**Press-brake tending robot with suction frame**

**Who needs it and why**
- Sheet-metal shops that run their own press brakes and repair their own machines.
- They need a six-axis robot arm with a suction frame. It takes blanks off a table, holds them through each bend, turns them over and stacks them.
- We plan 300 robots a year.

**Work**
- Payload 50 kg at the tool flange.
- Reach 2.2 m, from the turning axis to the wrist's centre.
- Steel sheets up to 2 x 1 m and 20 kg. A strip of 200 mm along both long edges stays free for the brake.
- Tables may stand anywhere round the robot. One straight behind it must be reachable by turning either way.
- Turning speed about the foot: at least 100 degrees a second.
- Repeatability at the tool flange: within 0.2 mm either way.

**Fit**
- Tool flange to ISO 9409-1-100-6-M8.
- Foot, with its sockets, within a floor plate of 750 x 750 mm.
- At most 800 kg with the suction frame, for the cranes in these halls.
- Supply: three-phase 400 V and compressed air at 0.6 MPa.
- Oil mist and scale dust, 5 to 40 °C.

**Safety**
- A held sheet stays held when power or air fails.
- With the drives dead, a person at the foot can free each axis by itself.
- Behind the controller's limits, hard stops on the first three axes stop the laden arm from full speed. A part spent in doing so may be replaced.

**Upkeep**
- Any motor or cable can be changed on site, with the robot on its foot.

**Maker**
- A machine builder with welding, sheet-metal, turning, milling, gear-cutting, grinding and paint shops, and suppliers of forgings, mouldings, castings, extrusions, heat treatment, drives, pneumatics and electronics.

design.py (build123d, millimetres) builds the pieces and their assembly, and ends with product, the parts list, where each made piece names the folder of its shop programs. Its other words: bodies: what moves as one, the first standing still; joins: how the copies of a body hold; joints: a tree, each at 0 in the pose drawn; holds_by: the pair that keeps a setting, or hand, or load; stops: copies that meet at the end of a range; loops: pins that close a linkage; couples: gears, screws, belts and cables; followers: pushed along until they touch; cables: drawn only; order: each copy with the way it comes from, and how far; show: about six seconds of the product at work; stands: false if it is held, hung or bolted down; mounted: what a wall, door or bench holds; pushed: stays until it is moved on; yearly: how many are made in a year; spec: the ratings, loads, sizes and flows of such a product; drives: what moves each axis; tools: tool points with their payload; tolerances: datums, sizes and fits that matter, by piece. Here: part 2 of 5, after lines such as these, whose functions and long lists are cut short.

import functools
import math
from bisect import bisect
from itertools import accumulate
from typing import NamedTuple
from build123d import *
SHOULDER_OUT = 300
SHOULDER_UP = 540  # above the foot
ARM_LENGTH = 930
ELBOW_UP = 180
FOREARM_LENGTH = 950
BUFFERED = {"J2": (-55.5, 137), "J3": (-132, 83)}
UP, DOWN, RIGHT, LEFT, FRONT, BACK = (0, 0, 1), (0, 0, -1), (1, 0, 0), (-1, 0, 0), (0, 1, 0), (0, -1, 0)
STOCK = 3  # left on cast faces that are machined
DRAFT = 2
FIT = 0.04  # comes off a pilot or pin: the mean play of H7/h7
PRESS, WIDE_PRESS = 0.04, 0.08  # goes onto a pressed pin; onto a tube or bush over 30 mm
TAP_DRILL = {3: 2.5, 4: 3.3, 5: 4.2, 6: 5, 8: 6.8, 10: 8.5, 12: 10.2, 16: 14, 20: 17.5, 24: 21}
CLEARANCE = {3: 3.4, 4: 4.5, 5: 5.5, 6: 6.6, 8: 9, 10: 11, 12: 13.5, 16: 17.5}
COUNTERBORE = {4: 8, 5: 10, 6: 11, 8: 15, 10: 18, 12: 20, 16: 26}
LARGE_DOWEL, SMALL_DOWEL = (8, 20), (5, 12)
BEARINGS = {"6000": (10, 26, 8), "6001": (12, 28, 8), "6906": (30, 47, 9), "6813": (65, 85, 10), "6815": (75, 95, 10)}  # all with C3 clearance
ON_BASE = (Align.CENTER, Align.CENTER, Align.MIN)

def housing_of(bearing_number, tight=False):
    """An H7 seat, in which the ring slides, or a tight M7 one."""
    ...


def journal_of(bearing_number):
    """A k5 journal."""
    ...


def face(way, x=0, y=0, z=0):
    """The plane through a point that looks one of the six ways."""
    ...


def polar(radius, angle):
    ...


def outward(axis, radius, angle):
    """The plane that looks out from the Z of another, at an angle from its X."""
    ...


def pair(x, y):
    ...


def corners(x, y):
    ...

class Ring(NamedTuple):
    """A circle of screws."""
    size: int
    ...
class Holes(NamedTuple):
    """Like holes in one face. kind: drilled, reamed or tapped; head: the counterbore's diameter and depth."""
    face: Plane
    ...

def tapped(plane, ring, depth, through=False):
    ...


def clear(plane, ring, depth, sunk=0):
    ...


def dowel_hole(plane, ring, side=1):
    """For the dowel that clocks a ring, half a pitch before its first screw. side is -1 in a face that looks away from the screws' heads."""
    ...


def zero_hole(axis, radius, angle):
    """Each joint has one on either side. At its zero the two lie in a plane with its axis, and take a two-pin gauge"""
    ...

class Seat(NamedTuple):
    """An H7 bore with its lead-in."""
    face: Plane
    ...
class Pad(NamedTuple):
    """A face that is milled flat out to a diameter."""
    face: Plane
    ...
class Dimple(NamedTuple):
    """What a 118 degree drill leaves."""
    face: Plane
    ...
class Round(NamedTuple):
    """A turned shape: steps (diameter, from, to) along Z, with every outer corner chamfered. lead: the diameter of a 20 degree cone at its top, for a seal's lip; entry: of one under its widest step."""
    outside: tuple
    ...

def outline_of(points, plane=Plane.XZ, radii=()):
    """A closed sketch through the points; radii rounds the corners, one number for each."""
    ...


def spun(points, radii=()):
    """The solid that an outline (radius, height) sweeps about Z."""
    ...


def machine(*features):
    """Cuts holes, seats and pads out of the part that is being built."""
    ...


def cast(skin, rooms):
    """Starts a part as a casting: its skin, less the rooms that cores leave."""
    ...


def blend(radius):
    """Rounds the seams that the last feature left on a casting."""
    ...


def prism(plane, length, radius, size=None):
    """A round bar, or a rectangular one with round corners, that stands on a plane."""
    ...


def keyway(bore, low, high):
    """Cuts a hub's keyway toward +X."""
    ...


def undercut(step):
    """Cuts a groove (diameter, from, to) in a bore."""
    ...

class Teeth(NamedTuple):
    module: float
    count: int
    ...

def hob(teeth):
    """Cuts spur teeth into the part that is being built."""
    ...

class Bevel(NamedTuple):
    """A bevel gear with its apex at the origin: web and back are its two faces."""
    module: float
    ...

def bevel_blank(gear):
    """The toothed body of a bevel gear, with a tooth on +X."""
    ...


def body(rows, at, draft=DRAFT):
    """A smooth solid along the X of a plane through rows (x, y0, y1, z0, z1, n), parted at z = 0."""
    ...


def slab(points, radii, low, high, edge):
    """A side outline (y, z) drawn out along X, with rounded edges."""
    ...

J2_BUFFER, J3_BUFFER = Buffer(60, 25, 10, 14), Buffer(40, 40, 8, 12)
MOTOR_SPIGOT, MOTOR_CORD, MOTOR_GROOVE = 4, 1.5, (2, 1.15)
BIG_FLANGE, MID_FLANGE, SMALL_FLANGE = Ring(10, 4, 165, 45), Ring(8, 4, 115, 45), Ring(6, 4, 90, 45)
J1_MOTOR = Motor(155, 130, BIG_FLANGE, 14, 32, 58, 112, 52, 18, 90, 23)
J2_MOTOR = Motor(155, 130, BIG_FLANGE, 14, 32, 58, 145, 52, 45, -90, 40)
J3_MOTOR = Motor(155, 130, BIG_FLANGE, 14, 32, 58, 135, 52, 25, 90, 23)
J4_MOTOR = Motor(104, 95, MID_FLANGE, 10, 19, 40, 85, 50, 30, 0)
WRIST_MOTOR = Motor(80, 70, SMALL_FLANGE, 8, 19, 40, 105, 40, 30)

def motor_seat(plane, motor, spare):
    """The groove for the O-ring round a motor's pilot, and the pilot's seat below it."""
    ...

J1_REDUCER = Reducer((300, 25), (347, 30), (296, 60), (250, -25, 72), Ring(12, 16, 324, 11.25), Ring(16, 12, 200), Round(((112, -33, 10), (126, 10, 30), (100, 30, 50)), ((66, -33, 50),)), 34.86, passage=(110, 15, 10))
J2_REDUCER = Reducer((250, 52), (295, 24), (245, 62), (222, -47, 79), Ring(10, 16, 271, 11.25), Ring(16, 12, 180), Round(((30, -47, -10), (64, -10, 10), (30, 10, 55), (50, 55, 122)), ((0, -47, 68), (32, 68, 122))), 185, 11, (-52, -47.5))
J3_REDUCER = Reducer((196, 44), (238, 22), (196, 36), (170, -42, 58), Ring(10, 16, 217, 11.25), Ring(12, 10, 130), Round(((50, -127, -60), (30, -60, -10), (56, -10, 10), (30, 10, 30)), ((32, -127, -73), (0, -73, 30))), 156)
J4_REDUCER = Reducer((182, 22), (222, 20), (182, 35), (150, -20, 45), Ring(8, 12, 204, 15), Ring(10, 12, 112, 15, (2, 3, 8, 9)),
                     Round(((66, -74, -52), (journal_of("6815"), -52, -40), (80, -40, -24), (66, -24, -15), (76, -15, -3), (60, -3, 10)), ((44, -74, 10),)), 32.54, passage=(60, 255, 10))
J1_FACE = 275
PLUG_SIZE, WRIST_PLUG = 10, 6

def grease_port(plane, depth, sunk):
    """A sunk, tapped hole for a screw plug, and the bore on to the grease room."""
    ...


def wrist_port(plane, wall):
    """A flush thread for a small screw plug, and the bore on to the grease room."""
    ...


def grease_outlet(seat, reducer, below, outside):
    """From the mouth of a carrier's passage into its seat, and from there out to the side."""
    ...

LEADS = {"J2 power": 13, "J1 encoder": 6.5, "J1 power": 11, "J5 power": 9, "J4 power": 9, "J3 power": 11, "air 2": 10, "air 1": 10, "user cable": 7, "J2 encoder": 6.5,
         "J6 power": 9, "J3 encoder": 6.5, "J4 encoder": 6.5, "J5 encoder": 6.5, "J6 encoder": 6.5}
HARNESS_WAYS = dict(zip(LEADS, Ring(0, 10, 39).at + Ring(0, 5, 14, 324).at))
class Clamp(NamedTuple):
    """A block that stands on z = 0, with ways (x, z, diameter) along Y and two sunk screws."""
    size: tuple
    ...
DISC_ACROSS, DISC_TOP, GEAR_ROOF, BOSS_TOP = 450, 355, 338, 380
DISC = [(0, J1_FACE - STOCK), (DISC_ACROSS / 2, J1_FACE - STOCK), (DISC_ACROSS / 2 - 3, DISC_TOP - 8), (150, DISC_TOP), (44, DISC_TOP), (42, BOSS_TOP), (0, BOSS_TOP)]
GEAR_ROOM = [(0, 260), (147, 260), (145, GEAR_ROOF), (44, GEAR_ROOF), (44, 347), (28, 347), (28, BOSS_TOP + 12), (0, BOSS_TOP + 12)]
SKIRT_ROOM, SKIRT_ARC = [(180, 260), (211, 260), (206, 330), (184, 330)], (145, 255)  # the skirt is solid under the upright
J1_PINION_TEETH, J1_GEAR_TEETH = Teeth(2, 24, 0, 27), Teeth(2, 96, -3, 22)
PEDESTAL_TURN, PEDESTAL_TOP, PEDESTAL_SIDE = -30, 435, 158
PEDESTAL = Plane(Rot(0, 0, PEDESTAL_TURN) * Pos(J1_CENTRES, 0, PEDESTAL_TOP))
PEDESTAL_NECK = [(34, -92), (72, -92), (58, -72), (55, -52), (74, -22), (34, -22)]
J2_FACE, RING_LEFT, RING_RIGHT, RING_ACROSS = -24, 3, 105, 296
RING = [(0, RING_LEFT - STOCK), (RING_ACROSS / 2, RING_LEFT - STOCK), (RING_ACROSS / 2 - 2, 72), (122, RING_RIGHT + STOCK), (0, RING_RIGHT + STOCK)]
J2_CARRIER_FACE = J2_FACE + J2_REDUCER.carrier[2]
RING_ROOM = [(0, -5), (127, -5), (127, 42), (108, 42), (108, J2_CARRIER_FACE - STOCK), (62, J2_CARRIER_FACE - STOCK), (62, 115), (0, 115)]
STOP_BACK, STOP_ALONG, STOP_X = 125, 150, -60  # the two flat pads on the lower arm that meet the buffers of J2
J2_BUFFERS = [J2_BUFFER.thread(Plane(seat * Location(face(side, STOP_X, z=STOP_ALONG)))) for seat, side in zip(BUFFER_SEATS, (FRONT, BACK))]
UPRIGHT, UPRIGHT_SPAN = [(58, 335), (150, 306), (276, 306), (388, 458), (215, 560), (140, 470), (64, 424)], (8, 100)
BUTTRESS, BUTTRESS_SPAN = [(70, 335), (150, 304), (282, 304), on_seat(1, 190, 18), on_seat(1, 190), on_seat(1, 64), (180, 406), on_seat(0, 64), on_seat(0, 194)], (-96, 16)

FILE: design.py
UPRIGHT_ROOM, BUTTRESS_ROOM = [(80, 366), (170, 362), (200, 334), (268, 326), (306, 378), (214, 400), (156, 458), (82, 412)], [(86, 366), (170, 362), (200, 334), (254, 326), (226, 372), (168, 392), (140, 444), (78, 482)]
UPRIGHT_WALL = 16
UPRIGHT_WINDOWS = (((128, 404), 56), ((226, 358), 32))  # for the cores' prints and the fixture's screws
STOP_LUG = ((0, 237, J1_FACE), (30, 50))  # it meets the dog on the base
BALANCER_X, PIVOT_Y, PIVOT_Z, EYE_WIDE, EYE_ACROSS, PIN = -150, -215, 462, 60, 92, 35
CHEEK_SPAN, LUG_SPAN, BLOCK_SPAN = (-238, -187), (-113, -70), (-84, -24)
CHEEK = [(30, 356), (30, 450), (-60, 535), (-160, 524), (-264, 506), (-264, 418), (-200, 408), (-170, 356)]
LUG = [(-48, 340), (-56, 500), (-160, 520), (-264, 506), (-264, 418), (-200, 408), (-168, 340)]
BLOCK = [(-46, 340), (-46, 528), (-186, 532), (-176, 470), (-150, 340)]
BLOCK_POCKET = [(-68, 376), (-68, 506), (-160, 509), (-152, 466), (-134, 376)]
SADDLE = [(22, 332), (22, 376), (-178, 376), (-140, 332)]
PIVOT_BOSS, EYE_SPACER, EYE_PLAY = 60, (PIN + 0.2, 52, 4), 0.2  # the two thrust rings lie on milled bosses
CONDUIT_Y, CONDUIT_Z = -58, 416
CHEEK_WAY = ((CHEEK_SPAN[1] + 9, -20, 396), (58, 36)), ((CHEEK_SPAN[0] - 2, -44, 413), (70, 40))  # the middle and the size of its two mouths
SHOULDER = lambda way, x: face(way, x, SHOULDER_OUT, SHOULDER_UP)

J1_PAD = Pad(face(DOWN, z=J1_FACE), DISC_ACROSS + 10)
J1_SEAT = Seat(J1_PAD.face, J1_REDUCER.pilot[0], J1_REDUCER.pilot[1] + 2)
PINION_ROOM_FLOOR = J1_FACE + J1_SEAT.depth - STOCK  # the pinion's cored room opens fully into the reducer's seat
J1_HOLES = tapped(J1_PAD.face, J1_REDUCER.rim, 24)
J1_DOWEL, J1_ZERO = dowel_hole(J1_PAD.face, J1_REDUCER.rim), zero_hole(face(UP, z=292), DISC_ACROSS / 2 - 1, 0)
J1_BEARING_SEAT = Seat(face(DOWN, z=GEAR_ROOF), housing_of("6815"), 12)
J1_SEAL = (60, 80, 8)
J1_RELIEF = Seat(J1_BEARING_SEAT.face.offset(-J1_BEARING_SEAT.depth), 88, 1, 0)  # the reducer locates the centre gear: its bearing floats 1 mm off the seat's floor, which faces the outer ring only
J1_SEAL_SEAT = Seat(J1_RELIEF.face.offset(-J1_RELIEF.depth), J1_SEAL[1], 10)
J1_TUBE_BORE = Seat(face(DOWN, z=GEAR_ROOF + 23), 62, BOSS_TOP - GEAR_ROOF - 23, 0)
PEDESTAL_PAD = Pad(PEDESTAL, 215)
PEDESTAL_GROOVE, PEDESTAL_SEAT = motor_seat(PEDESTAL, J1_MOTOR, 1)
PEDESTAL_HOLES = tapped(PEDESTAL, BIG_FLANGE, 22, True)
RING_LEFT_PAD, RING_RIGHT_PAD = Pad(SHOULDER(LEFT, RING_LEFT), RING_ACROSS + 2), Pad(SHOULDER(RIGHT, RING_RIGHT), 256)
J2_CARRIER_SEAT = Seat(SHOULDER(LEFT, 42), J2_REDUCER.carrier[0], J2_CARRIER_FACE - 42)
J2_MOTOR_GROOVE, J2_MOTOR_SEAT = motor_seat(RING_RIGHT_PAD.face, J2_MOTOR, RING_RIGHT - J2_CARRIER_FACE - MOTOR_SPIGOT)  # it runs through, in line with the carrier's seat
J2_CARRIER_DOWEL, RING_ZERO = dowel_hole(SHOULDER(LEFT, J2_CARRIER_FACE), J2_REDUCER.hub, -1), zero_hole(SHOULDER(RIGHT, 20), RING_ACROSS / 2, 0)
RING_LIFT = Holes(outward(SHOULDER(RIGHT, 54), RING_ACROSS / 2 - 1, 90), ((0, 0),), 12, 21, "tapped", above=3)  # for an eye bolt DIN 580 M12
J2_CARRIER_HOLES = clear(RING_RIGHT_PAD.face, J2_REDUCER.hub, RING_RIGHT - J2_CARRIER_FACE, 18)
J2_MOTOR_HOLES = tapped(RING_RIGHT_PAD.face, BIG_FLANGE, 20)
PIVOT_BORE = Seat(face(LEFT, CHEEK_SPAN[0], PIVOT_Y, PIVOT_Z), PIN, 147, 1)
PIVOT_HOLE = Holes(PIVOT_BORE.face, PIVOT_BORE.at, PIN - 0.5, LUG_SPAN[1] - CHEEK_SPAN[0], through=True)
PIVOT_PADS = [Pad(face(side, BALANCER_X - side[0] * (EYE_WIDE / 2 + EYE_SPACER[2] + EYE_PLAY), PIVOT_Y, PIVOT_Z), PIVOT_BOSS + 4) for side in (RIGHT, LEFT)]
LOCK_OFFSET, LOCK_X = 18, (-210, -100)
LOCK_HOLES = Holes(face(UP, y=PIVOT_Y - LOCK_OFFSET, z=PIVOT_Z + 50), tuple((x, 0) for x in LOCK_X), CLEARANCE[10], 66, head=(COUNTERBORE[10], 28), above=6)
LOCK_THREADS = Holes(LOCK_HOLES.face.offset(-LOCK_HOLES.depth), LOCK_HOLES.at, 10, 34, "tapped", True)
CONDUIT_FACE = face(LEFT, CHEEK_SPAN[0], CONDUIT_Y, CONDUIT_Z)
OUTLET_SCREWS = corners(63, 18)
OUTLET_THREADS = Holes(CONDUIT_FACE, OUTLET_SCREWS, 6, 14, "tapped")
# The mouth clamp holds all fifteen lines to the turret. The saddle clamp leads eleven of them on under the gas spring, which stays 12 mm off it
MOUTH_CLAMP, MOUTH_EARS = (68, 16), (84, 14, 8)
MOUTH_THREADS = tapped(face(UP, z=BOSS_TOP), Ring(5, 2, 73, PEDESTAL_TURN + 90), 11)
SADDLE_WAYS = {"air 1": (-18, 30), "air 2": (-6, 30), "J3 power": (6, 30), "J4 power": (18, 30), "user cable": (-17, 19), "J6 power": (-6, 19), "J3 encoder": (6, 19), "J5 power": (17, 19),
               "J6 encoder": (-9, 9), "J5 encoder": (0, 9), "J4 encoder": (9, 9)}
SADDLE_CLAMP = Clamp((76, 52, 39), tuple((*at, LEADS[name]) for name, at in SADDLE_WAYS.items()), 6, 60, 7)
SADDLE_THREADS = SADDLE_CLAMP.threads(Plane((BALANCER_X - 2, -24, SADDLE[1][1]), x_dir=FRONT, z_dir=UP), 15)
J1_PORT = grease_port(face(UP, -72, 44, DISC_TOP), DISC_TOP - GEAR_ROOF, 0.5)[:2]
J2_PORT = grease_port(face(BACK, J2_CARRIER_FACE + 8, SHOULDER_OUT - RING_ACROSS / 2 + 2, SHOULDER_UP + 20), 90, 12)
RING_NOTCH = outward(SHOULDER(RIGHT, 38), RING_ACROSS / 2 - 7, 160), (28, 9)  # a cast recess for the zero mark of J2


@functools.cache
def turret_skin():
    with BuildPart() as part:
        revolve(outline_of(DISC, radii=(0, 0, 30, 200, 4, 3, 0)), Axis.Z)
        with Locations(PEDESTAL):
            add(spun(PEDESTAL_NECK, (0, 0, 30, 30, 0, 0)))
        blend(8)
        with BuildSketch(PEDESTAL.offset(STOCK)):
            RectangleRounded(PEDESTAL_SIDE, PEDESTAL_SIDE, 16)
        extrude(amount=-PEDESTAL_HOLES.depth - STOCK)
        add(slab(BUTTRESS, (0, 20, 20, 8, 8, 30, 70, 30, 7), *BUTTRESS_SPAN, 6))
        blend(8)
        add(slab(UPRIGHT, (0, 20, 40, 0, 0, 80, 30), *UPRIGHT_SPAN, 8))
        blend(6)
        add(prism(face(UP, *STOP_LUG[0]), 34, 4, STOP_LUG[1]))
        with Locations(SHOULDER(RIGHT, 0)):
            add(spun(RING, (0, 0, 30, 0, 0)))
        add(slab(SADDLE, (12, 12, 12, 20), CHEEK_SPAN[0] + 14, -90, 8))
        blend(8)
        add(slab(CHEEK, (30, 70, 90, 200, 46, 44, 30, 24), *CHEEK_SPAN, 9))
        blend(8)
        add(slab(LUG, (10, 30, 100, 46, 44, 30, 10), *LUG_SPAN, 6))
        blend(4)
        add(slab(BLOCK, (10, 24, 10, 60, 10), *BLOCK_SPAN, 7))
        blend(4)
        add(slab(BLOCK_POCKET, (12, 12, 12, 40, 12), BLOCK_SPAN[0] + 8, BLOCK_SPAN[1] + 10, 6), mode=Mode.SUBTRACT)
        blend(4)
        with BuildSketch(RING_NOTCH[0]):
            SlotOverall(*RING_NOTCH[1])
        extrude(amount=9, mode=Mode.SUBTRACT)
        for pad in PIVOT_PADS:
            add(prism(pad.face.offset(STOCK), -3 * STOCK, PIVOT_BOSS / 2))
    return part.part


def skirt_room():
    with BuildPart() as part:
        revolve(outline_of(SKIRT_ROOM, Plane.XZ.rotated((0, 0, SKIRT_ARC[0])), (0, 0, 9, 9)), Axis.Z, SKIRT_ARC[1])
    return part.part


def upright_rooms():
    (left, _), (middle, right) = BUTTRESS_SPAN, UPRIGHT_SPAN
    cells = slab(BUTTRESS_ROOM, (12, 20, 20, 6, 20, 70, 20, 6), left + UPRIGHT_WALL, middle, 4), slab(UPRIGHT_ROOM, (12, 20, 20, 12, 8, 140, 12, 12), middle + UPRIGHT_WALL, right - UPRIGHT_WALL, 5)
    return *cells, *(prism(face(RIGHT, left - 2, *at), right - left + 4, d / 2) for at, d in UPRIGHT_WINDOWS)


def cheek_way():
    with BuildPart() as part:
        for middle, size in CHEEK_WAY:
            with BuildSketch(face(RIGHT, *middle)):
                RectangleRounded(*size, 10)
        loft(ruled=True)
    return part.part


def turret_rooms():
    return (spun(GEAR_ROOM, (0, 0, 5, 0, 3)), skirt_room(), *upright_rooms(), SHOULDER(RIGHT, 0) * spun(RING_ROOM, (0, 0, 4, 0, 3)),
            prism(PEDESTAL.offset(2 * STOCK), PINION_ROOM_FLOOR - PEDESTAL_TOP - 2 * STOCK, PEDESTAL_NECK[0][0] - 2), cheek_way())


def make_turret():
    with BuildPart() as part:
        cast(turret_skin(), turret_rooms())
        machine(J1_PAD, J1_SEAT, J1_HOLES, J1_BEARING_SEAT, J1_RELIEF, J1_SEAL_SEAT, J1_TUBE_BORE, PEDESTAL_PAD, PEDESTAL_GROOVE, PEDESTAL_SEAT, PEDESTAL_HOLES)
        machine(RING_LEFT_PAD, RING_RIGHT_PAD, J2_CARRIER_SEAT, J2_MOTOR_GROOVE, J2_MOTOR_SEAT, J2_CARRIER_HOLES, J2_MOTOR_HOLES)
        machine(*PIVOT_PADS, PIVOT_HOLE, PIVOT_BORE, LOCK_HOLES, LOCK_THREADS, OUTLET_THREADS, MOUTH_THREADS, SADDLE_THREADS, *J1_PORT, *J2_PORT)
        machine(J1_DOWEL, J2_CARRIER_DOWEL, J1_ZERO, RING_ZERO, RING_LIFT, *J2_BUFFERS)
    return part.part


# J1 gears
J1_GEAR_LOW = J1_FACE - J1_REDUCER.input.outside[0][1]
J1_GEAR = Round(((J1_GEAR_TEETH.tip, -3, 22), (81, 22, 31), (journal_of("6815"), 31, 41)), ((J1_REDUCER.input.outside[0][0] + FIT, -3, 0), (66, 0, 41)))
J1_GEAR_HOLES = clear(face(UP, z=22), Ring(6, 6, 96), 22, 7)
J1_PINION_LONG = PEDESTAL_TOP - MOTOR_SPIGOT - J1_GEAR_LOW + 3
J1_PINION_FLOOR = J1_PINION_LONG + MOTOR_SPIGOT - J1_MOTOR.reach - 4
PINION_STEP = 1  # a pinion bears on its rotor's shoulder alone, and its hub stands this far off the motor's face
J1_PINION = Round(((J1_PINION_TEETH.tip, 0, J1_PINION_TEETH.high), (41, J1_PINION_TEETH.high, 56), (54, 56, J1_PINION_LONG - PINION_STEP), (38, J1_PINION_LONG - PINION_STEP, J1_PINION_LONG)),
                  ((COUNTERBORE[10], 0, 11), (CLEARANCE[10], 11, J1_PINION_FLOOR), (J1_MOTOR.shaft, J1_PINION_FLOOR, J1_PINION_LONG)))


def make_centre_gear():
    with BuildPart() as part:
        revolve(outline_of(J1_GEAR.outline()), Axis.Z)
        hob(J1_GEAR_TEETH)
        machine(J1_GEAR_HOLES)
    return part.part


J1_PINION_RELIEF = (40, J1_PINION_FLOOR + 1, J1_PINION_FLOOR + 9)  # where the slotting tool runs out
J1_PINION_KEYWAY = (J1_MOTOR.shaft, J1_PINION_RELIEF[2] - 2, J1_PINION_LONG)


def make_j1_pinion():
    with BuildPart() as part:
        revolve(outline_of(J1_PINION.outline()), Axis.Z)
        undercut(J1_PINION_RELIEF)
        keyway(*J1_PINION_KEYWAY)
        hob(J1_PINION_TEETH)
    return part.part


CONDUIT, LINES = 34.5, (10, 10, 7)  # divisible corrugated conduit NW 29; two air hoses and the user cable run beside it
OUTLET_SIZE, OUTLET_FLANGE, OUTLET_WALL, OUTLET_ROUND = (112, 62, 60), (140, 6), 4, 9
CONDUIT_THREAD, LINE_THREAD, GLAND_LONG, GLAND_FLOOR, GLAND_BORE = 40, 32, 24, 4, 29.5
OUTLET_TOP = face(UP, z=OUTLET_SIZE[2])
OUTLET_GLANDS = [Holes(OUTLET_TOP, (at,), size + 0.5, OUTLET_WALL, through=True) for at, size in (((24, 0), CONDUIT_THREAD), ((-28, 0), LINE_THREAD))]
OUTLET_HOLES = Holes(face(UP, z=OUTLET_FLANGE[1]), OUTLET_SCREWS, CLEARANCE[6], OUTLET_FLANGE[1], through=True)
GLAND_LINES = ((-3, -5.5), (-3, 5.5), (6, 0))


def outlet_section(inset=0):
    with BuildSketch() as sketch:
        RectangleRounded(OUTLET_SIZE[0] - 2 * inset, OUTLET_SIZE[1] - 2 * inset, OUTLET_ROUND + OUTLET_WALL - inset)
    return sketch.sketch


def outlet_flange():
    with BuildSketch() as sketch:
        RectangleRounded(OUTLET_FLANGE[0], OUTLET_SIZE[1] + 2, 6)
    return sketch.sketch


def make_conduit_outlet():
    """A hood on the turret's cheek, whose glands hold the conduit and the three lines beside it."""
    with BuildPart() as part:
        extrude(outlet_flange(), OUTLET_FLANGE[1], UP)
        extrude(outlet_section(), OUTLET_SIZE[2], UP)
        chamfer(part.faces().sort_by(Axis.Z)[-1].edges(), 1.5)
        extrude(outlet_section(OUTLET_WALL), OUTLET_SIZE[2] - OUTLET_WALL, UP, mode=Mode.SUBTRACT)
        machine(OUTLET_HOLES, *OUTLET_GLANDS)
    return part.part


GLAND_STUD, LINE_STUD = 23, 12
GLAND_NUT, LINE_NUT = (CONDUIT_THREAD, 46, 6), (LINE_THREAD, 38, 6)


@functools.cache
def make_conduit_gland():
    """Its claws, which grip the conduit's ribs, are left out"""
    with BuildPart() as part:
        revolve(outline_of(Round(((CONDUIT_THREAD, -GLAND_STUD, 0), (48, 0, GLAND_LONG)), ((GLAND_BORE, -GLAND_STUD, GLAND_FLOOR), (CONDUIT, GLAND_FLOOR, GLAND_LONG)), 1).outline()), Axis.Z)
    return part.part


def make_line_gland():
    with BuildPart() as part:
        revolve(outline_of(Round(((LINE_THREAD, -LINE_STUD, 0), (38, 0, GLAND_LONG)), edge=1).outline()), Axis.Z)
        for at, d in zip(GLAND_LINES, LINES):
            with Locations(at):
                Hole(d / 2)
    return part.part


def make_mouth_clamp():
    """Its two halves and their rubber insert as one body"""
    (across, high), (long, wide, thick) = MOUTH_CLAMP, MOUTH_EARS
    with BuildPart() as part:
        with BuildSketch():
            SlotOverall(long, wide, rotation=PEDESTAL_TURN + 90)
        extrude(amount=thick)
        with BuildSketch():
            Circle(across / 2)
            with Locations(*MOUTH_THREADS.at):
                Circle(COUNTERBORE[MOUTH_THREADS.d] / 2, mode=Mode.SUBTRACT)
        extrude(amount=high)
        for name, at in HARNESS_WAYS.items():
            with Locations(at):
                Hole(LEADS[name] / 2)
        with Locations(*MOUTH_THREADS.at):
            Hole(CLEARANCE[MOUTH_THREADS.d] / 2)
    return part.part


# ---------------------------------------------------------------- lower arm
ALONG_ARM = Plane((0, 0, 0), x_dir=UP, z_dir=FRONT)
#            along, left, right, back, front, fullness
ARM_ROWS = [(-80, -238, -30, -116, 116, 6), (60, -240, -28, -130, 130, 6), (150, -254, -27, -120, 120, 6), (240, -267, -31, -102, 102, 6), (320, -266, -56, -89, 89, 6), (410, -261, -80, -79, 79, 6),
            (510, -254, -96, -73, 73, 6), (630, -247, -97, -72, 72, 6), (740, -238, -98, -80, 80, 6), (830, -222, -98, -98, 98, 6), (ARM_LENGTH, -202, -100, -110, 110, 6)]
ARM_ROOM = [(168, -244, -41, -100, 100, 5), (240, -253, -45, -88, 88, 5), (320, -252, -70, -76, 76, 5), (410, -248, -94, -66, 66, 5), (510, -241, -109, -61, 61, 5), (630, -234, -110, -60, 60, 5),
            (730, -226, -111, -66, 66, 5), (790, -204, -122, -62, 62, 4), (835, -186, -146, -28, 28, 2.5), (870, -184, -146, -26, 26, 2.5)]
HUB_LEFT, HEAD_LEFT, HEAD_RIGHT, HEAD_ACROSS = -97, -204, -96, 230
HUB = [(0, HUB_LEFT), (RING_ACROSS / 2 - 2, HUB_LEFT), (RING_ACROSS / 2, J2_FACE + STOCK), (0, J2_FACE + STOCK)]
HUB_ROOM = [(0, -79), (122, -79), (122, 0), (0, 0)]
HEAD_SHAPE = [(0, HEAD_LEFT), (HEAD_ACROSS / 2 - 2, HEAD_LEFT), (HEAD_ACROSS / 2, HEAD_RIGHT + STOCK), (0, HEAD_RIGHT + STOCK)]
J3_FACE = -54
J3_CARRIER_FACE = J3_FACE - J3_REDUCER.carrier[2]
DISH_FLOOR = -146
DISH = [(0, -240), (100, -240), (86, DISH_FLOOR), (0, DISH_FLOOR)]
HEAD_ROOM = [(0, J3_CARRIER_FACE - 8), (38, J3_CARRIER_FACE - 8), (44, J3_CARRIER_FACE + STOCK), (82, J3_CARRIER_FACE + STOCK), (82, -80), (0, -80)]
SLOT, SLOT_TOP, SLOT_WALL, CORE_WINDOW = (-200, HUB_LEFT + 2), 212, 14, 64
CRANK_AHEAD, CRANK_ALONG = 80, -15
EAR_WASTE = [(-160, 190), (-112, 150), (-8, -6), (14, -76), (142, -76), (142, 40), (160, 40), (160, -170), (-160, -170)]
CRANK = lambda way, x: face(way, x, CRANK_AHEAD, CRANK_ALONG)
EAR_LEFT, CRANK_BOSS = -238, BALANCER_X + EYE_WIDE / 2 + 2
CLAMP_AT, CLAMP_PAD = ((235, -272), (680, -250)), (80, 36)
ELBOW_HUB = lambda way, x: face(way, x, 0, ARM_LENGTH)

J2_PAD = Pad(face(RIGHT, J2_FACE), RING_ACROSS + 4)
J2_SEAT = Seat(J2_PAD.face, J2_REDUCER.pilot[0], J2_REDUCER.pilot[1] + 2)
J2_HOLES = tapped(J2_PAD.face, J2_REDUCER.rim, 20)
HEAD_PAD = Pad(ELBOW_HUB(RIGHT, HEAD_RIGHT), HEAD_ACROSS + 4)
HEAD_SEAT = Seat(HEAD_PAD.face, J3_REDUCER.carrier[0], HEAD_RIGHT - J3_CARRIER_FACE)
HEAD_HOLES = clear(ELBOW_HUB(LEFT, DISH_FLOOR), J3_REDUCER.hub, J3_CARRIER_FACE - DISH_FLOOR, 13)
CRANK_FLANGE_SEAT = Seat(CRANK(LEFT, EAR_LEFT), 68, 12, 0, 4)
CRANK_EAR_BORE = Seat(CRANK(LEFT, EAR_LEFT + 12), 42, SLOT[0] - EAR_LEFT - 12)
CRANK_BORE = Seat(CRANK(LEFT, CRANK_BOSS), PIN, 20, 0)
CRANK_HOLE = Dimple(CRANK(LEFT, EAR_LEFT), PIN - 0.5, CRANK_BOSS + CRANK_BORE.depth - EAR_LEFT, 4)
CRANK_SCREWS = Ring(5, 3, 54, 60)
CRANK_THREADS = tapped(CRANK_EAR_BORE.face, CRANK_SCREWS, 10)
CLAMP_SCREWS = pair(0, 10)
CLAMP_THREADS = [Holes(face(LEFT, x, 0, along), CLAMP_SCREWS, 6, 14.5, "tapped") for along, x in CLAMP_AT]
HUB_DRAINS = Holes(face(LEFT, HUB_LEFT), (polar(85, 140), polar(85, 95)), PLUG_SIZE, HUB_ROOM[0][1] - HUB_LEFT, "tapped", True)
HEAD_DRAIN = Holes(ELBOW_HUB(LEFT, DISH_FLOOR), ((0, 0),), PLUG_SIZE, HEAD_ROOM[0][1] - DISH_FLOOR, "tapped", True)
BACK_THREADS = Holes(face(BACK, -190, -85, 354), pair(0, 12), 8, 22, "tapped", True, above=3)
ARM_DOWELS = dowel_hole(J2_PAD.face, J2_REDUCER.rim), dowel_hole(ELBOW_HUB(RIGHT, J3_CARRIER_FACE), J3_REDUCER.hub, -1)
ARM_ZEROS = zero_hole(face(RIGHT, -62), RING_ACROSS / 2 - 1, 0), zero_hole(ELBOW_HUB(RIGHT, -124), HEAD_ACROSS / 2 - 1, 180)
# The buffers of J3 stand on two lugs on the arm's inner face. A boss on the elbow's fin meets one with its whole face, and a boss under its barrel the other
STRIKERS, BUFFER_LUG = (face(BACK, -70, -62, 146), face(DOWN, -70, 152, 60)), (68, 46, 28)
J3_BUFFERS = [J3_BUFFER.thread(Plane(Pos(0, 0, ARM_LENGTH) * Rot(-angle, 0, 0) * Location(plane.offset(J3_BUFFER.high)) * Rot(180, 0, 0))) for plane, angle in zip(STRIKERS, BUFFERED["J3"])]


def fork_slot(wall):
    with BuildPart() as part:
        with BuildSketch(face(BACK, sum(SLOT) / 2, 200, SLOT_TOP + wall)):
            SlotOverall(600, SLOT[1] - SLOT[0] + 2 * wall, rotation=90, align=(Align.MAX, Align.CENTER))
        extrude(amount=400)
    return part.part


def clamp_pad(plane):
    return prism(plane, -20, 10, CLAMP_PAD)


@functools.cache
def arm_skin():
    with BuildPart() as part:
        add(body(ARM_ROWS, ALONG_ARM))
        add(slab(EAR_WASTE, (0, 0, 0, 0, 0, 0, 0, 0, 0), -300, BALANCER_X, 0), mode=Mode.SUBTRACT)
        add(fork_slot(0), mode=Mode.SUBTRACT)
        blend(4)
        with Locations(face(RIGHT)):
            add(spun(HUB, (0, 10, 0, 0)))
        blend(8)
        with Locations(ELBOW_HUB(RIGHT, 0)):
            add(spun(HEAD_SHAPE, (0, 12, 0, 0)))
        blend(8)
        with Locations(CRANK(LEFT, HUB_LEFT + 1)):
            Cone(36, 30, HUB_LEFT + 1 - CRANK_BOSS, align=ON_BASE)
        blend(8)
        for holes in CLAMP_THREADS:
            add(clamp_pad(holes.face))
        for side in (FRONT, BACK):
            with Locations(face(side, STOP_X, side[1] * STOP_BACK, STOP_ALONG).offset(-STOP_BACK / 2)):
                Cone(J2_BUFFER.across / 2 + 1.5, J2_BUFFER.across / 2, STOP_BACK / 2, align=ON_BASE)
        for holes in J3_BUFFERS:
            add(prism(holes.face.shift_origin(holes.face.origin - Vector(12, 0, 0)), -BUFFER_LUG[2], 8, BUFFER_LUG[:2]))
    return part.part


@functools.cache
def arm_rooms():
    """The hollow of the shank with the dish, and the pockets of the two reducers."""
    with BuildPart() as shank:
        add(body(ARM_ROOM, ALONG_ARM))
        add(fork_slot(SLOT_WALL), mode=Mode.SUBTRACT)
        add(prism(face(UP, sum(SLOT) / 2, 0, SLOT_TOP - 20), 50, CORE_WINDOW / 2))
    return shank.part, ELBOW_HUB(RIGHT, 0) * spun(DISH, (0, 0, 8)), face(RIGHT) * spun(HUB_ROOM, (0, 3, 0, 0)), ELBOW_HUB(RIGHT, 0) * spun(HEAD_ROOM, (0, 4, 0, 3))


def make_lower_arm():
    with BuildPart() as part:
        cast(arm_skin(), arm_rooms())
        machine(J2_PAD, J2_SEAT, J2_HOLES, HEAD_PAD, HEAD_SEAT, HEAD_HOLES)
        machine(CRANK_HOLE, CRANK_FLANGE_SEAT, CRANK_EAR_BORE, CRANK_BORE, CRANK_THREADS, *CLAMP_THREADS, BACK_THREADS, HUB_DRAINS, HEAD_DRAIN)
        machine(*ARM_DOWELS, *ARM_ZEROS, *J3_BUFFERS)
    return part.part


CLAMP_HIGH, CLAMP_WIDE, CLAMP_CONDUIT, CLAMP_LINES = 42, 34, (-22, 21), ((13, 14), (13, 28), (25, 21))


@functools.cache
def make_conduit_clamp():
    """Its two halves, which the screws draw onto the lines, as one body"""
    with BuildPart() as part:
        with BuildSketch(Plane.XZ):
            with Locations((-4, CLAMP_HIGH / 2)):
                RectangleRounded(CLAMP_PAD[0], CLAMP_HIGH, 6)
            with Locations(CLAMP_CONDUIT):
                Circle(CONDUIT / 2, mode=Mode.SUBTRACT)
            for at, d in zip(CLAMP_LINES, LINES):
                with Locations(at):
                    Circle(d / 2, mode=Mode.SUBTRACT)
        extrude(amount=CLAMP_WIDE / 2, both=True)
        with Locations(*CLAMP_SCREWS):
            Hole(CLEARANCE[6] / 2)
    return part.part


# ---------------------------------------------------------------- balancer
EYE_SHANK, EYE_NECK, STUD = 60, 56, (24, 22)
BUSH = (PIN, 39, 50)
SPRING_ACROSS, SPRING_LONG, ROD_ACROSS, ROD_LONG, PISTON = 68, 257, 50, 268, (56, 20)
SPRING_ROOM, ROD_ROOM = (22, 217), (40, 250)  # the hollow rod holds gas too
EYE_BORE = Seat(face(UP, z=EYE_WIDE / 2), BUSH[1], EYE_WIDE, 1)
EYE_THREAD = Holes(face(RIGHT, EYE_SHANK), ((0, 0),), STUD[0], STUD[1] + 4.5, "tapped")


def eye_outline():
    with BuildSketch() as sketch:
        Circle(EYE_ACROSS / 2)
        Rectangle(EYE_SHANK, EYE_NECK, align=(Align.MIN, Align.CENTER))
        fillet(vertices().filter_by(lambda v: 0 < v.X < EYE_SHANK), 12)
    return sketch.sketch


def make_eye():
    with BuildPart() as part:
        extrude(eye_outline(), EYE_WIDE / 2, both=True)
        machine(EYE_BORE, EYE_THREAD)
    return part.part


def make_gas_spring():
    low, high = SPRING_ROOM
    with BuildPart() as part:
        revolve(outline_of(Round(((STUD[0], -STUD[1], 0), (SPRING_ACROSS, 0, SPRING_LONG)), ((0, -STUD[1], low), (PISTON[0] + 0.1, low, high), (ROD_ACROSS + 0.06, high, SPRING_LONG)), 1).outline()), Axis.Z)
    return part.part


def make_gas_spring_rod():
    with BuildPart() as part:
        revolve(outline_of(Round(((PISTON[0], -ROD_LONG - PISTON[1], -ROD_LONG), (ROD_ACROSS, -ROD_LONG, 0), (STUD[0], 0, STUD[1])), edge=1).outline()), Axis.Z)
        machine(Seat(face(DOWN, z=-ROD_LONG - PISTON[1]), ROD_ROOM[0], ROD_ROOM[1] + PISTON[1]))
    return part.part


LOCK_GROOVE = (2 * (LOCK_OFFSET - 5) - 0.1, 10)
PIVOT_PIN_LONG = PIVOT_BORE.depth - 1

LOCK_STEPS = [x - CHEEK_SPAN[0] + side * LOCK_GROOVE[1] / 2 for x in LOCK_X for side in (-1, 1)]
PIVOT_PIN = Round(tuple(zip((PIN - FIT, LOCK_GROOVE[0]) * 3, [0, *LOCK_STEPS], [*LOCK_STEPS, PIVOT_PIN_LONG])))
CRANK_PIN_HEAD = 6
CRANK_PIN = Round(((CRANK_FLANGE_SEAT.d - 2, -CRANK_PIN_HEAD, 0), (CRANK_EAR_BORE.d - FIT, 0, BALANCER_X - EYE_WIDE / 2 - 0.5 - EAR_LEFT - 12),
                   (PIN - FIT, BALANCER_X - EYE_WIDE / 2 - 0.5 - EAR_LEFT - 12, CRANK_BOSS + CRANK_BORE.depth - 2 - EAR_LEFT - 12)))
CRANK_PIN_HOLES = clear(face(DOWN, z=-CRANK_PIN_HEAD), CRANK_SCREWS, CRANK_PIN_HEAD)


def make_pivot_pin():
    with BuildPart() as part:
        revolve(outline_of(PIVOT_PIN.outline()), Axis.Z)
    return part.part


def make_crank_pin():
    with BuildPart() as part:
        revolve(outline_of(CRANK_PIN.outline()), Axis.Z)
        machine(CRANK_PIN_HOLES)
    return part.part


# ---------------------------------------------------------------- elbow housing
ALONG_ELBOW = Plane((0, 0, 0), x_dir=FRONT, z_dir=RIGHT)
J3_MOTOR_FACE, J4_MOTOR_FACE, J4_MOTOR_AHEAD, J4_FACE = 78, 100, 62, 172
DRUM = [(0, J3_FACE - STOCK), (124, J3_FACE - STOCK), (124, 24), (88, 62), (0, 62)]
DRUM_ROOM = [(0, -70), (95, -70), (95, -6), (95, 18), (62, 50), (62, 90), (0, 90)]
#             ahead, low, high, left, right, fullness
HOOD_ROWS = [(0, 96, 294, -62, 84, 2.8), (16, 90, 306, -70, 92, 2.8), (60, 84, 316, -76, 94, 2.6), (110, 84, 312, -84, 93, 2.4), (150, 92, 280, -88, 88, 2.1)]
HOOD_ROOM = [(32, 130, 286, -54, 66, 2.6), (60, 126, 300, -62, 72, 2.5), (100, 124, 294, -66, 70, 2.3), (118, 124, 270, -64, 64, 2.1)]
BARREL_ACROSS, J4_WEB = 226, (118, 134)
BARREL = [(0, 124), (84, 124), (BARREL_ACROSS / 2 - 1, 146), (BARREL_ACROSS / 2, J4_FACE + STOCK), (0, J4_FACE + STOCK)]
BARREL_ROOM = [(0, -10), (42, -10), (38, 14), (17, 14), (17, 60), (52, 60), (52, 112), (44.5, J4_WEB[0]), (44.5, J4_WEB[1]), (78, J4_WEB[1]), (88, 144), (88, J4_FACE + 20), (0, J4_FACE + 20)]
FIN, FIN_SPAN = [(30, 112), (-58, 120), (-58, 222), (6, 296), (60, 296)], (-72, -56)
GLAND_AHEAD, GLAND_UP = -29, 186
FILLER, J4_PINION_WAY = (0, 100, 324), 52
J4_AXIS = lambda way, y: face(way, 0, y, ELBOW_UP)

J3_PAD = Pad(face(LEFT, J3_FACE), 250, 42)
J3_SEAT = Seat(J3_PAD.face, J3_REDUCER.pilot[0], J3_REDUCER.pilot[1] + 2)
J3_HOLES = tapped(J3_PAD.face, J3_REDUCER.rim, 21)
J3_MOTOR_PAD = Pad(face(RIGHT, J3_MOTOR_FACE), 212)
J3_MOTOR_GROOVE, J3_MOTOR_SEAT = motor_seat(J3_MOTOR_PAD.face, J3_MOTOR, 30)  # it runs through, in line with the reducer's seat
J3_MOTOR_HOLES = tapped(J3_MOTOR_PAD.face, BIG_FLANGE, 19)
J4_MOTOR_PAD = Pad(face(RIGHT, J4_MOTOR_FACE, J4_MOTOR_AHEAD, ELBOW_UP), 150)
J4_MOTOR_GROOVE, J4_MOTOR_SEAT = motor_seat(J4_MOTOR_PAD.face, J4_MOTOR, 1)
J4_MOTOR_HOLES = tapped(J4_MOTOR_PAD.face, MID_FLANGE, 17)
J4_PAD = Pad(J4_AXIS(FRONT, J4_FACE), BARREL_ACROSS + 4)
J4_SEAT = Seat(J4_PAD.face, J4_REDUCER.pilot[0], J4_REDUCER.pilot[1] + 2)
J4_HOLES = tapped(J4_PAD.face, J4_REDUCER.rim, 17)
J4_BEARING_SEAT = Seat(J4_AXIS(FRONT, J4_WEB[1]), housing_of("6815"), 22)  # an open bearing, through which the grease passes, carries the bevel wheel
ELBOW_DOWELS = dowel_hole(J3_PAD.face, J3_REDUCER.rim), dowel_hole(J4_PAD.face, J4_REDUCER.rim)
ELBOW_ZEROS = zero_hole(face(RIGHT, -16), DRUM[1][0], 180), zero_hole(J4_AXIS(FRONT, 160), BARREL_ACROSS / 2 - 1, 270)
GUARD_SEAT = Seat(J4_AXIS(BACK, 14), 42, 22, 0)
FIN_HOLES = Holes(face(RIGHT, FIN_SPAN[1]), ((-30, 142), (-16, 238)), 9, FIN_SPAN[1] - FIN_SPAN[0], through=True)
GLAND_HOLE = Holes(face(LEFT, FIN_SPAN[0], GLAND_AHEAD, GLAND_UP), ((0, 0),), CONDUIT_THREAD + 1, FIN_SPAN[1] - FIN_SPAN[0], through=True)
J3_PORTS = Holes(face(RIGHT, 68), ((0, -89), (89, 0)), PLUG_SIZE, 12, "tapped")
J3_PORT_WAYS = Holes(J3_PORTS.face, J3_PORTS.at, TAP_DRILL[PLUG_SIZE], 58, through=True)
J4_PORT = grease_port(face(UP, *FILLER), 40, 0.5)
# One clamp on the fin and one before the valve box part the slack of J3 from that of J4, for the two air hoses and the user cable
LINE_CLAMP = Clamp((60, 24, 24), tuple((x, 14, d) for x, d in zip((-11, 1, 12), LINES)), 6, 46, 7)
FIN_THREADS = LINE_CLAMP.threads(Plane((FIN_SPAN[0], 12, 238), x_dir=DOWN, z_dir=LEFT), 11)


@functools.cache
def elbow_skin():
    with BuildPart() as part:
        add(body(HOOD_ROWS, ALONG_ELBOW))
        with Locations(face(RIGHT)):
            add(spun(DRUM, (0, 0, 30, 0, 0)))
        blend(4)
        with BuildSketch(J3_MOTOR_PAD.face.offset(STOCK)):
            RectangleRounded(PEDESTAL_SIDE, PEDESTAL_SIDE, 16)
        extrude(amount=-46)
        blend(8)
        with BuildSketch(J4_MOTOR_PAD.face.offset(STOCK)):
            RectangleRounded(J4_MOTOR.side + 4, J4_MOTOR.side + 4, 14)
        extrude(amount=-50)
        blend(8)
        with Locations(J4_AXIS(FRONT, 0)):
            add(spun(BARREL, (0, 0, 14, 0, 0)))
        with Locations(STRIKERS[1].offset(-50)):
            Cone(J3_BUFFER.across / 2 + 2, J3_BUFFER.across / 2, 50, align=ON_BASE)
        add(slab(FIN, (0, 14, 30, 20, 0), *FIN_SPAN, 4))
        add(prism(STRIKERS[0], -16, J3_BUFFER.across / 2))
        with BuildSketch(J3_PORTS.face), Locations(*J3_PORTS.at):
            Circle(12)
        extrude(amount=-44)
        with Locations(face(DOWN, *FILLER)):
            Cone(15, 22, 30, align=ON_BASE)
        blend(8)
    return part.part


def elbow_rooms():
    return body(HOOD_ROOM, ALONG_ELBOW, 0), face(RIGHT) * spun(DRUM_ROOM, (0, 0, 0, 20)), J4_AXIS(FRONT, 0) * spun(BARREL_ROOM, (0, 0, 3, 0, 0, 3, 0, 0, 0, 6, 6)), prism(J4_MOTOR_PAD.face.offset(2 * STOCK), -60, J4_PINION_WAY / 2)


def make_elbow_housing():
    with BuildPart() as part:
        cast(elbow_skin(), elbow_rooms())
        machine(J3_PAD, J3_SEAT, J3_HOLES, J3_MOTOR_PAD, J3_MOTOR_GROOVE, J3_MOTOR_SEAT, J3_MOTOR_HOLES, J4_MOTOR_PAD, J4_MOTOR_GROOVE, J4_MOTOR_SEAT, J4_MOTOR_HOLES)
        machine(J4_PAD, J4_SEAT, J4_HOLES, GUARD_SEAT, GLAND_HOLE, FIN_HOLES, J3_PORTS, J3_PORT_WAYS, *J4_PORT, FIN_THREADS)
        machine(J4_BEARING_SEAT, *ELBOW_DOWELS, *ELBOW_ZEROS)
    return part.part


GUARD_TUBE = Round(((52, -8, 0), (GUARD_SEAT.d + WIDE_PRESS, 0, 18), (40, 18, 224)), ((34, -8, 224),), 0.6, 36.8)  # the seal's track is hardened and plunge ground


def make_guard_tube():
    with BuildPart() as part:
        revolve(outline_of(GUARD_TUBE.outline()), Axis.Z)
    return part.part


# Bevel gears are stock pairs, whose supplier finishes the hubs, bores and screw holes to these sizes. A shim ring behind each keyed one is picked to set the backlash
SMALL_SHIM, LARGE_SHIM = (12.1, 18, 2), (30.1, 37, 1)  # DIN 988
J4_PINION = Bevel(2, 15, 45, 12, 35, J4_MOTOR_FACE - MOTOR_SPIGOT - 1, 30)
J4_PINION_FLOOR = J4_MOTOR_FACE - J4_MOTOR.reach - SMALL_SHIM[2]
J4_SLEEVE_END, J4_REGISTER = J4_FACE + J4_REDUCER.input.outside[0][1] - J4_MOTOR_AHEAD, 2
J4_WHEEL = Bevel(2, 45, J4_PINION.count, 12, 16, J4_SLEEVE_END + J4_REGISTER, 72)
LARGE_SHOULDER, SMALL_SHOULDER = 66, 35
LARGE_MITRE = Bevel(2.5, 30, 30, 14, 30, LARGE_SHOULDER - LARGE_SHIM[2], 46)
SMALL_MITRE = Bevel(2, 20, 20, 9, 15, SMALL_SHOULDER - SMALL_SHIM[2], 20)
J4_WHEEL_HOLES = clear(face(DOWN, z=J4_WHEEL.web), Ring(4, 6, 54), J4_SLEEVE_END - J4_WHEEL.web)
MITRE_SEAT = (SMALL_SHOULDER, SMALL_SHOULDER + BEARINGS["6001"][2])
CIRCLIP, IDLER_CIRCLIP = (29.4, 2.9, 4.8, 1.2), (27.2, 2.8, 3.8, 1.2)  # DIN 472, 28 and 26 mm: groove, ring, lugs, thick
MITRE_GROOVE = (CIRCLIP[0], MITRE_SEAT[1], MITRE_SEAT[1] + CIRCLIP[3] + 0.1)
MITRE_FLOOR, MITRE_END_GAP = 46, 1  # the shaft ends short of the bore's floor, so that the shim alone places a large mitre gear
MITRE_SET_SCREW = Holes(face(FRONT, y=LARGE_MITRE.hub / 2, z=56), ((0, 0),), 6, 10, "tapped", True)  # for the hollow shaft; an end screw draws the other gear onto its shim


def make_j4_pinion():
    with BuildPart() as part:
        add(bevel_blank(J4_PINION))
        machine(Seat(face(UP, z=J4_PINION.back), J4_MOTOR.shaft, J4_PINION.back - J4_PINION_FLOOR))
        Hole(CLEARANCE[6] / 2)
        keyway(J4_MOTOR.shaft, J4_PINION_FLOOR, J4_PINION.back)
    return part.part


def make_j4_wheel():
    with BuildPart() as part:
        add(bevel_blank(J4_WHEEL))
        Hole(J4_REDUCER.input.inside[0][0] / 2)
        machine(Seat(face(UP, z=J4_WHEEL.back), J4_REDUCER.input.outside[0][0] + FIT, J4_REGISTER, 0.3), J4_WHEEL_HOLES)
    return part.part


@functools.cache
def make_large_mitre():
    with BuildPart() as part:
        add(bevel_blank(LARGE_MITRE))
        machine(Seat(face(UP, z=LARGE_MITRE.back), 30, LARGE_MITRE.back - MITRE_FLOOR), Seat(face(UP, z=MITRE_FLOOR), housing_of("6001", tight=True), MITRE_FLOOR - MITRE_SEAT[0], 0.3), MITRE_SET_SCREW)
        Hole(12.25)
        undercut(MITRE_GROOVE)
        keyway(30, MITRE_FLOOR, LARGE_MITRE.back)
    return part.part


@functools.cache
def make_small_mitre():
    with BuildPart() as part:
        add(bevel_blank(SMALL_MITRE))
        Hole(6)
        keyway(12, SMALL_MITRE.web, SMALL_MITRE.back)
    return part.part


# ---------------------------------------------------------------- forearm
ALONG_FOREARM = Plane((0, 0, 0), x_dir=FRONT, z_dir=UP)
J4_CARRIER_FACE = J4_FACE + J4_REDUCER.carrier[2]
HOUSING_BACK, HOUSING_FLOOR, HOUSING_FRONT = J4_CARRIER_FACE - 6, J4_CARRIER_FACE + 22, 490
HOUSING_ROWS = [(HOUSING_BACK - STOCK, -88, 88, -88, 88, 2), (HOUSING_FLOOR, -89, 89, -86, 86, 2.2), (310, -94, 94, -66, 66, 5), (350, -95, 95, -61, 61, 6), (HOUSING_FRONT - 10, -95, 95, -61, 61, 6)]
HOUSING_ROOM = [(HOUSING_FLOOR, -78, 78, -74, 74, 2.2), (310, -87, 87, -57, 57, 5), (350, -88, 88, -53, 53, 6), (HOUSING_FRONT + 20, -88, 88, -53, 53, 6)]
JOINT_FLANGE, HOUSING_FLANGE_THICK, TUBE_FLANGE_THICK = (204, 144, 36), 21, 14
JOINT_SCREWS, JOINT_DOWELS, DOWEL_POSITION = corners(28, 64) + corners(76, 59), pair(0, 64), 0.02
MOTOR_PLATE_THICK = 14
TUBE_BACK = HOUSING_FRONT + MOTOR_PLATE_THICK
WRIST_PINION_TEETH, WRIST_GEAR_TEETH = Teeth(1.5, 26, 0, 16), Teeth(1.5, 34, 4, 18)
WRIST_CENTRES = WRIST_GEAR_TEETH.module * (WRIST_PINION_TEETH.count + WRIST_GEAR_TEETH.count) / 2

HOUSING_BACK_PAD, HOUSING_FRONT_PAD = Pad(face(BACK, y=HOUSING_BACK), 186), Pad(face(FRONT, y=HOUSING_FRONT), 260)
HOUSING_SEAT = Seat(HOUSING_BACK_PAD.face, J4_REDUCER.carrier[0], J4_CARRIER_FACE - HOUSING_BACK)
J4_SEAL = (40, 52, 7)
J4_SEAL_SEAT = Seat(face(BACK, y=J4_CARRIER_FACE), J4_SEAL[1], 10)
HOUSING_HOLES = Holes(face(FRONT, y=HOUSING_FLOOR), J4_REDUCER.hub.at, CLEARANCE[10], HOUSING_FLOOR - J4_CARRIER_FACE, through=True, head=(22, 1), above=2)
HOUSING_DOWEL, HOUSING_ZERO = dowel_hole(J4_SEAL_SEAT.face, J4_REDUCER.hub, -1), zero_hole(face(FRONT, y=226), 87, 270)
HOUSING_THREADS = Holes(HOUSING_FRONT_PAD.face, JOINT_SCREWS, 8, 17.5, "tapped")
HOUSING_DOWELS = Holes(HOUSING_FRONT_PAD.face, JOINT_DOWELS, 8, 10, "reamed")
J4_OUTLET = grease_outlet(J4_SEAL_SEAT.face, J4_REDUCER, 11, 87)
# Under the hatch lies a trough, whose rear half is open to the row of the wrist motors' plugs. The four leads twist freely as far as the clamp on its floor, and come back from there in a loop
HATCH_FACE, HATCH_SIZE, HATCH_THICK = face(DOWN, y=356, z=-90), (164, 236), 3
TROUGH, TROUGH_DEEP, HATCH_WINDOW = (136, 208), 26, 112
HATCH_THREADS = Holes(HATCH_FACE, corners(75, 100) + corners(75, 34) + pair(0, 111), 5, 11, "tapped")
TROUGH_WAYS = {"J5 power": 5, "J5 encoder": 13.5, "J6 power": -5, "J6 encoder": -13.5}
TROUGH_CLAMP = Clamp((62, 16, 22), tuple((x, 10, LEADS[name]) for name, x in TROUGH_WAYS.items()), 5, 48, 6)
TROUGH_THREADS = TROUGH_CLAMP.threads(face(DOWN, y=416, z=HATCH_FACE.origin.Z + TROUGH_DEEP), 12, True)
HATCH_HOLES = Holes(face(UP, z=HATCH_THICK), HATCH_THREADS.at, CLEARANCE[5], HATCH_THICK, through=True)


def joint_flange(y):
    with BuildSketch(face(FRONT, y=y)) as sketch:
        RectangleRounded(*JOINT_FLANGE)
    return sketch.sketch


@functools.cache
def housing_skin():
    with BuildPart() as part:
        add(body(HOUSING_ROWS, ALONG_FOREARM, 1.2))
        with BuildSketch(HATCH_FACE):
            RectangleRounded(*HATCH_SIZE, 10)
        extrude(amount=-84, taper=-DRAFT / 2)
        blend(3)
        with BuildSketch(face(FRONT, y=HOUSING_FRONT - HOUSING_FLANGE_THICK - 24)) as root:
            RectangleRounded(JOINT_FLANGE[0] - 30, JOINT_FLANGE[1] - 36, JOINT_FLANGE[2] - 6)
        loft([root.sketch, joint_flange(HOUSING_FRONT - HOUSING_FLANGE_THICK)], ruled=True)
        extrude(joint_flange(HOUSING_FRONT - HOUSING_FLANGE_THICK), HOUSING_FLANGE_THICK + STOCK, FRONT)
    return part.part


@functools.cache
def housing_rooms():
    window = HATCH_FACE.shift_origin(HATCH_FACE.origin - Vector(0, (TROUGH[1] - HATCH_WINDOW) / 2))
    return (body(HOUSING_ROOM, ALONG_FOREARM, 0), prism(face(FRONT, y=HOUSING_BACK - 20), 60, J4_SEAL[1] / 2 - STOCK),
            prism(HATCH_FACE.offset(2), -TROUGH_DEEP - 2, 8, TROUGH), prism(window, -70, 8, (TROUGH[0], HATCH_WINDOW)))


def make_motor_housing():
    with BuildPart() as part:
        cast(housing_skin(), housing_rooms())
        machine(HOUSING_BACK_PAD, HOUSING_FRONT_PAD, HOUSING_SEAT, J4_SEAL_SEAT, HOUSING_HOLES, HOUSING_THREADS, HOUSING_DOWELS, HATCH_THREADS, HOUSING_DOWEL, HOUSING_ZERO)
        machine(TROUGH_THREADS, *J4_OUTLET)
    return part.part


def make_hatch_cover():
    with BuildPart() as part:
        with BuildSketch():
            RectangleRounded(*HATCH_SIZE, 10)
        extrude(amount=HATCH_THICK)
        machine(HATCH_HOLES)
    return part.part


# Motor plate: the motors stand on its underside
MOTOR_X = (WRIST_CENTRES, -WRIST_CENTRES)
MOTOR_PLATE_TOP = face(UP, z=MOTOR_PLATE_THICK)
MOTOR_GROOVES, MOTOR_SEATS = zip(*(motor_seat(face(DOWN, x), WRIST_MOTOR, 0.5) for x in MOTOR_X))
PINION_BORES = [Seat(face(DOWN, x, z=MOTOR_SPIGOT + 0.5), 44, MOTOR_PLATE_THICK - MOTOR_SPIGOT - 0.5, 0) for x in MOTOR_X]
MOTOR_THREADS = Holes(face(DOWN), tuple((a + x, y) for a in MOTOR_X for x, y in SMALL_FLANGE.at), 6, MOTOR_PLATE_THICK, "tapped", True)
FLOAT, PLATE_BEARING_IN = 0.5, 7  # both long shafts are located at the wrist, and their rear bearings stand clear of the shoulders
PLATE_BEARING_SEAT = Seat(MOTOR_PLATE_TOP, housing_of("6001"), PLATE_BEARING_IN + FLOAT)
PLATE_RELIEF = Seat(MOTOR_PLATE_TOP.offset(-PLATE_BEARING_SEAT.depth), 23, 0.8, 0)
MOTOR_PLATE_HOLES = Holes(face(DOWN), JOINT_SCREWS, CLEARANCE[8], MOTOR_PLATE_THICK, through=True)
MOTOR_PLATE_DOWELS = Holes(face(DOWN), JOINT_DOWELS, 8, MOTOR_PLATE_THICK, "reamed", True)


def make_motor_plate():
    with BuildPart() as part:
        with BuildSketch():
            RectangleRounded(*JOINT_FLANGE)
        extrude(amount=MOTOR_PLATE_THICK)
        machine(*MOTOR_GROOVES, *MOTOR_SEATS, *PINION_BORES, MOTOR_THREADS, PLATE_BEARING_SEAT, PLATE_RELIEF, MOTOR_PLATE_HOLES, MOTOR_PLATE_DOWELS)
    return part.part


REAR_BEARING, FRONT_BEARING = TUBE_BACK + 49, FOREARM_LENGTH - LARGE_SHOULDER
NECK_FACE, NECK_PILOT, NECK_FLANGE, NECK_THICK = FOREARM_LENGTH - 130, 88, (168, 108, 14), 20
NECK_SCREWS, NECK_DOWEL = corners(72, 17) + corners(72, 39), ((72, 0),)  # beside the knuckle, so that a driver reaches them from the front
TUBE_ROWS = [(TUBE_BACK + 8, -86, 86, -47, 47, 4), (REAR_BEARING + 4, -82, 82, -47, 47, 3.5), (640, -55, 55, -49, 49, 2.2), (700, -48, 48, -48, 48, 2), (NECK_FACE - 6, -46, 46, -46, 46, 2)]
GEAR_CASE = (146, 68, 33)
TUBE_ROOM = [(REAR_BEARING + 16, -68, 68, -38, 38, 3.2), (640, -46, 46, -40, 40, 2.2), (700, -40, 40, -40, 40, 2), (NECK_FACE, -36, 36, -36, 36, 2), (FRONT_BEARING - 22, -23, 23, -23, 23, 2)]
NOSE = [(0, NECK_FACE), (NECK_PILOT / 2 + STOCK, NECK_FACE), (NECK_PILOT / 2 + STOCK, NECK_FACE + 12), (39, NECK_FACE + 16), (32, FRONT_BEARING + STOCK), (0, FRONT_BEARING + STOCK)]
VALVE_FACE, VALVE_BOSSES, VALVE_BOSS = face(LEFT, -58, 735), pair(35, 0), [(0, -20), (20, -20), (20, -17), (12, -9), (11, 0), (0, 0)]

# A wave washer ahead of the tube shaft's rear bearing draws the front one onto its shoulder, so that the mitre gears keep their backlash when the tube is warm
WAVE_WASHER, WAVES, WAVE_FREE, WAVE_FITTED = (40, 46.5, 0.6), 4, 3.3, 2
WAVE_BITE = 0.3  # of its squeeze, this much is drawn into the bearing's ring

TUBE_BACK_PAD = Pad(face(BACK, y=TUBE_BACK), 260)
REAR_BEARING_SEAT = Seat(face(BACK, y=REAR_BEARING - 2), housing_of("6906"), BEARINGS["6906"][2] + 2 + WAVE_FITTED)
TUBE_FLANGE_HOLES = Holes(TUBE_BACK_PAD.face, JOINT_SCREWS, CLEARANCE[8], TUBE_FLANGE_THICK, through=True)
TUBE_DOWELS = Holes(TUBE_BACK_PAD.face, JOINT_DOWELS, 8, TUBE_FLANGE_THICK, "reamed", True)
NOSE_PAD = Pad(face(FRONT, y=FRONT_BEARING), 76)
FRONT_BEARING_SEAT = Seat(NOSE_PAD.face, housing_of("6906", tight=True), BEARINGS["6906"][2])
NECK_THREADS = Holes(face(FRONT, y=NECK_FACE), NECK_SCREWS, 8, NECK_THICK, "tapped", True)
NOSE_DOWEL = Holes(NECK_THREADS.face, NECK_DOWEL, LARGE_DOWEL[0], LARGE_DOWEL[1] / 2, "reamed")
LAND_FROM, LAND_WIDE = 50.5, 10  # the flange's front is cut flat under the screws' washers
CASE_PORTS = [wrist_port(face(side, y=TUBE_BACK + 33, z=side[2] * 47), 14) for side in (UP, DOWN)]
VALVE_THREADS = Holes(VALVE_FACE, VALVE_BOSSES, 6, 11, "tapped")


def neck_flange(y):
    with BuildSketch(face(FRONT, y=y)) as sketch:
        RectangleRounded(*NECK_FLANGE)
    return sketch.sketch


@functools.cache
def tube_skin():
    with BuildPart() as part:
        add(body(TUBE_ROWS, ALONG_FOREARM))
        extrude(joint_flange(TUBE_BACK - STOCK), TUBE_FLANGE_THICK + 2 * STOCK, FRONT)
        blend(8)
        extrude(neck_flange(NECK_FACE - NECK_THICK), NECK_THICK + STOCK, FRONT)
        blend(4)
        with Locations(face(FRONT)):
            add(spun(NOSE))
        with Locations(VALVE_FACE), Locations(*VALVE_BOSSES):
            add(spun(VALVE_BOSS, (0, 0, 0, 8, 0, 0)))
    return part.part


@functools.cache
def tube_rooms():
    return body(TUBE_ROOM, ALONG_FOREARM, 0), prism(REAR_BEARING_SEAT.face, 80, GEAR_CASE[2], GEAR_CASE[:2]), prism(face(FRONT, y=TUBE_BACK), 420, REAR_BEARING_SEAT.d / 2 - STOCK)
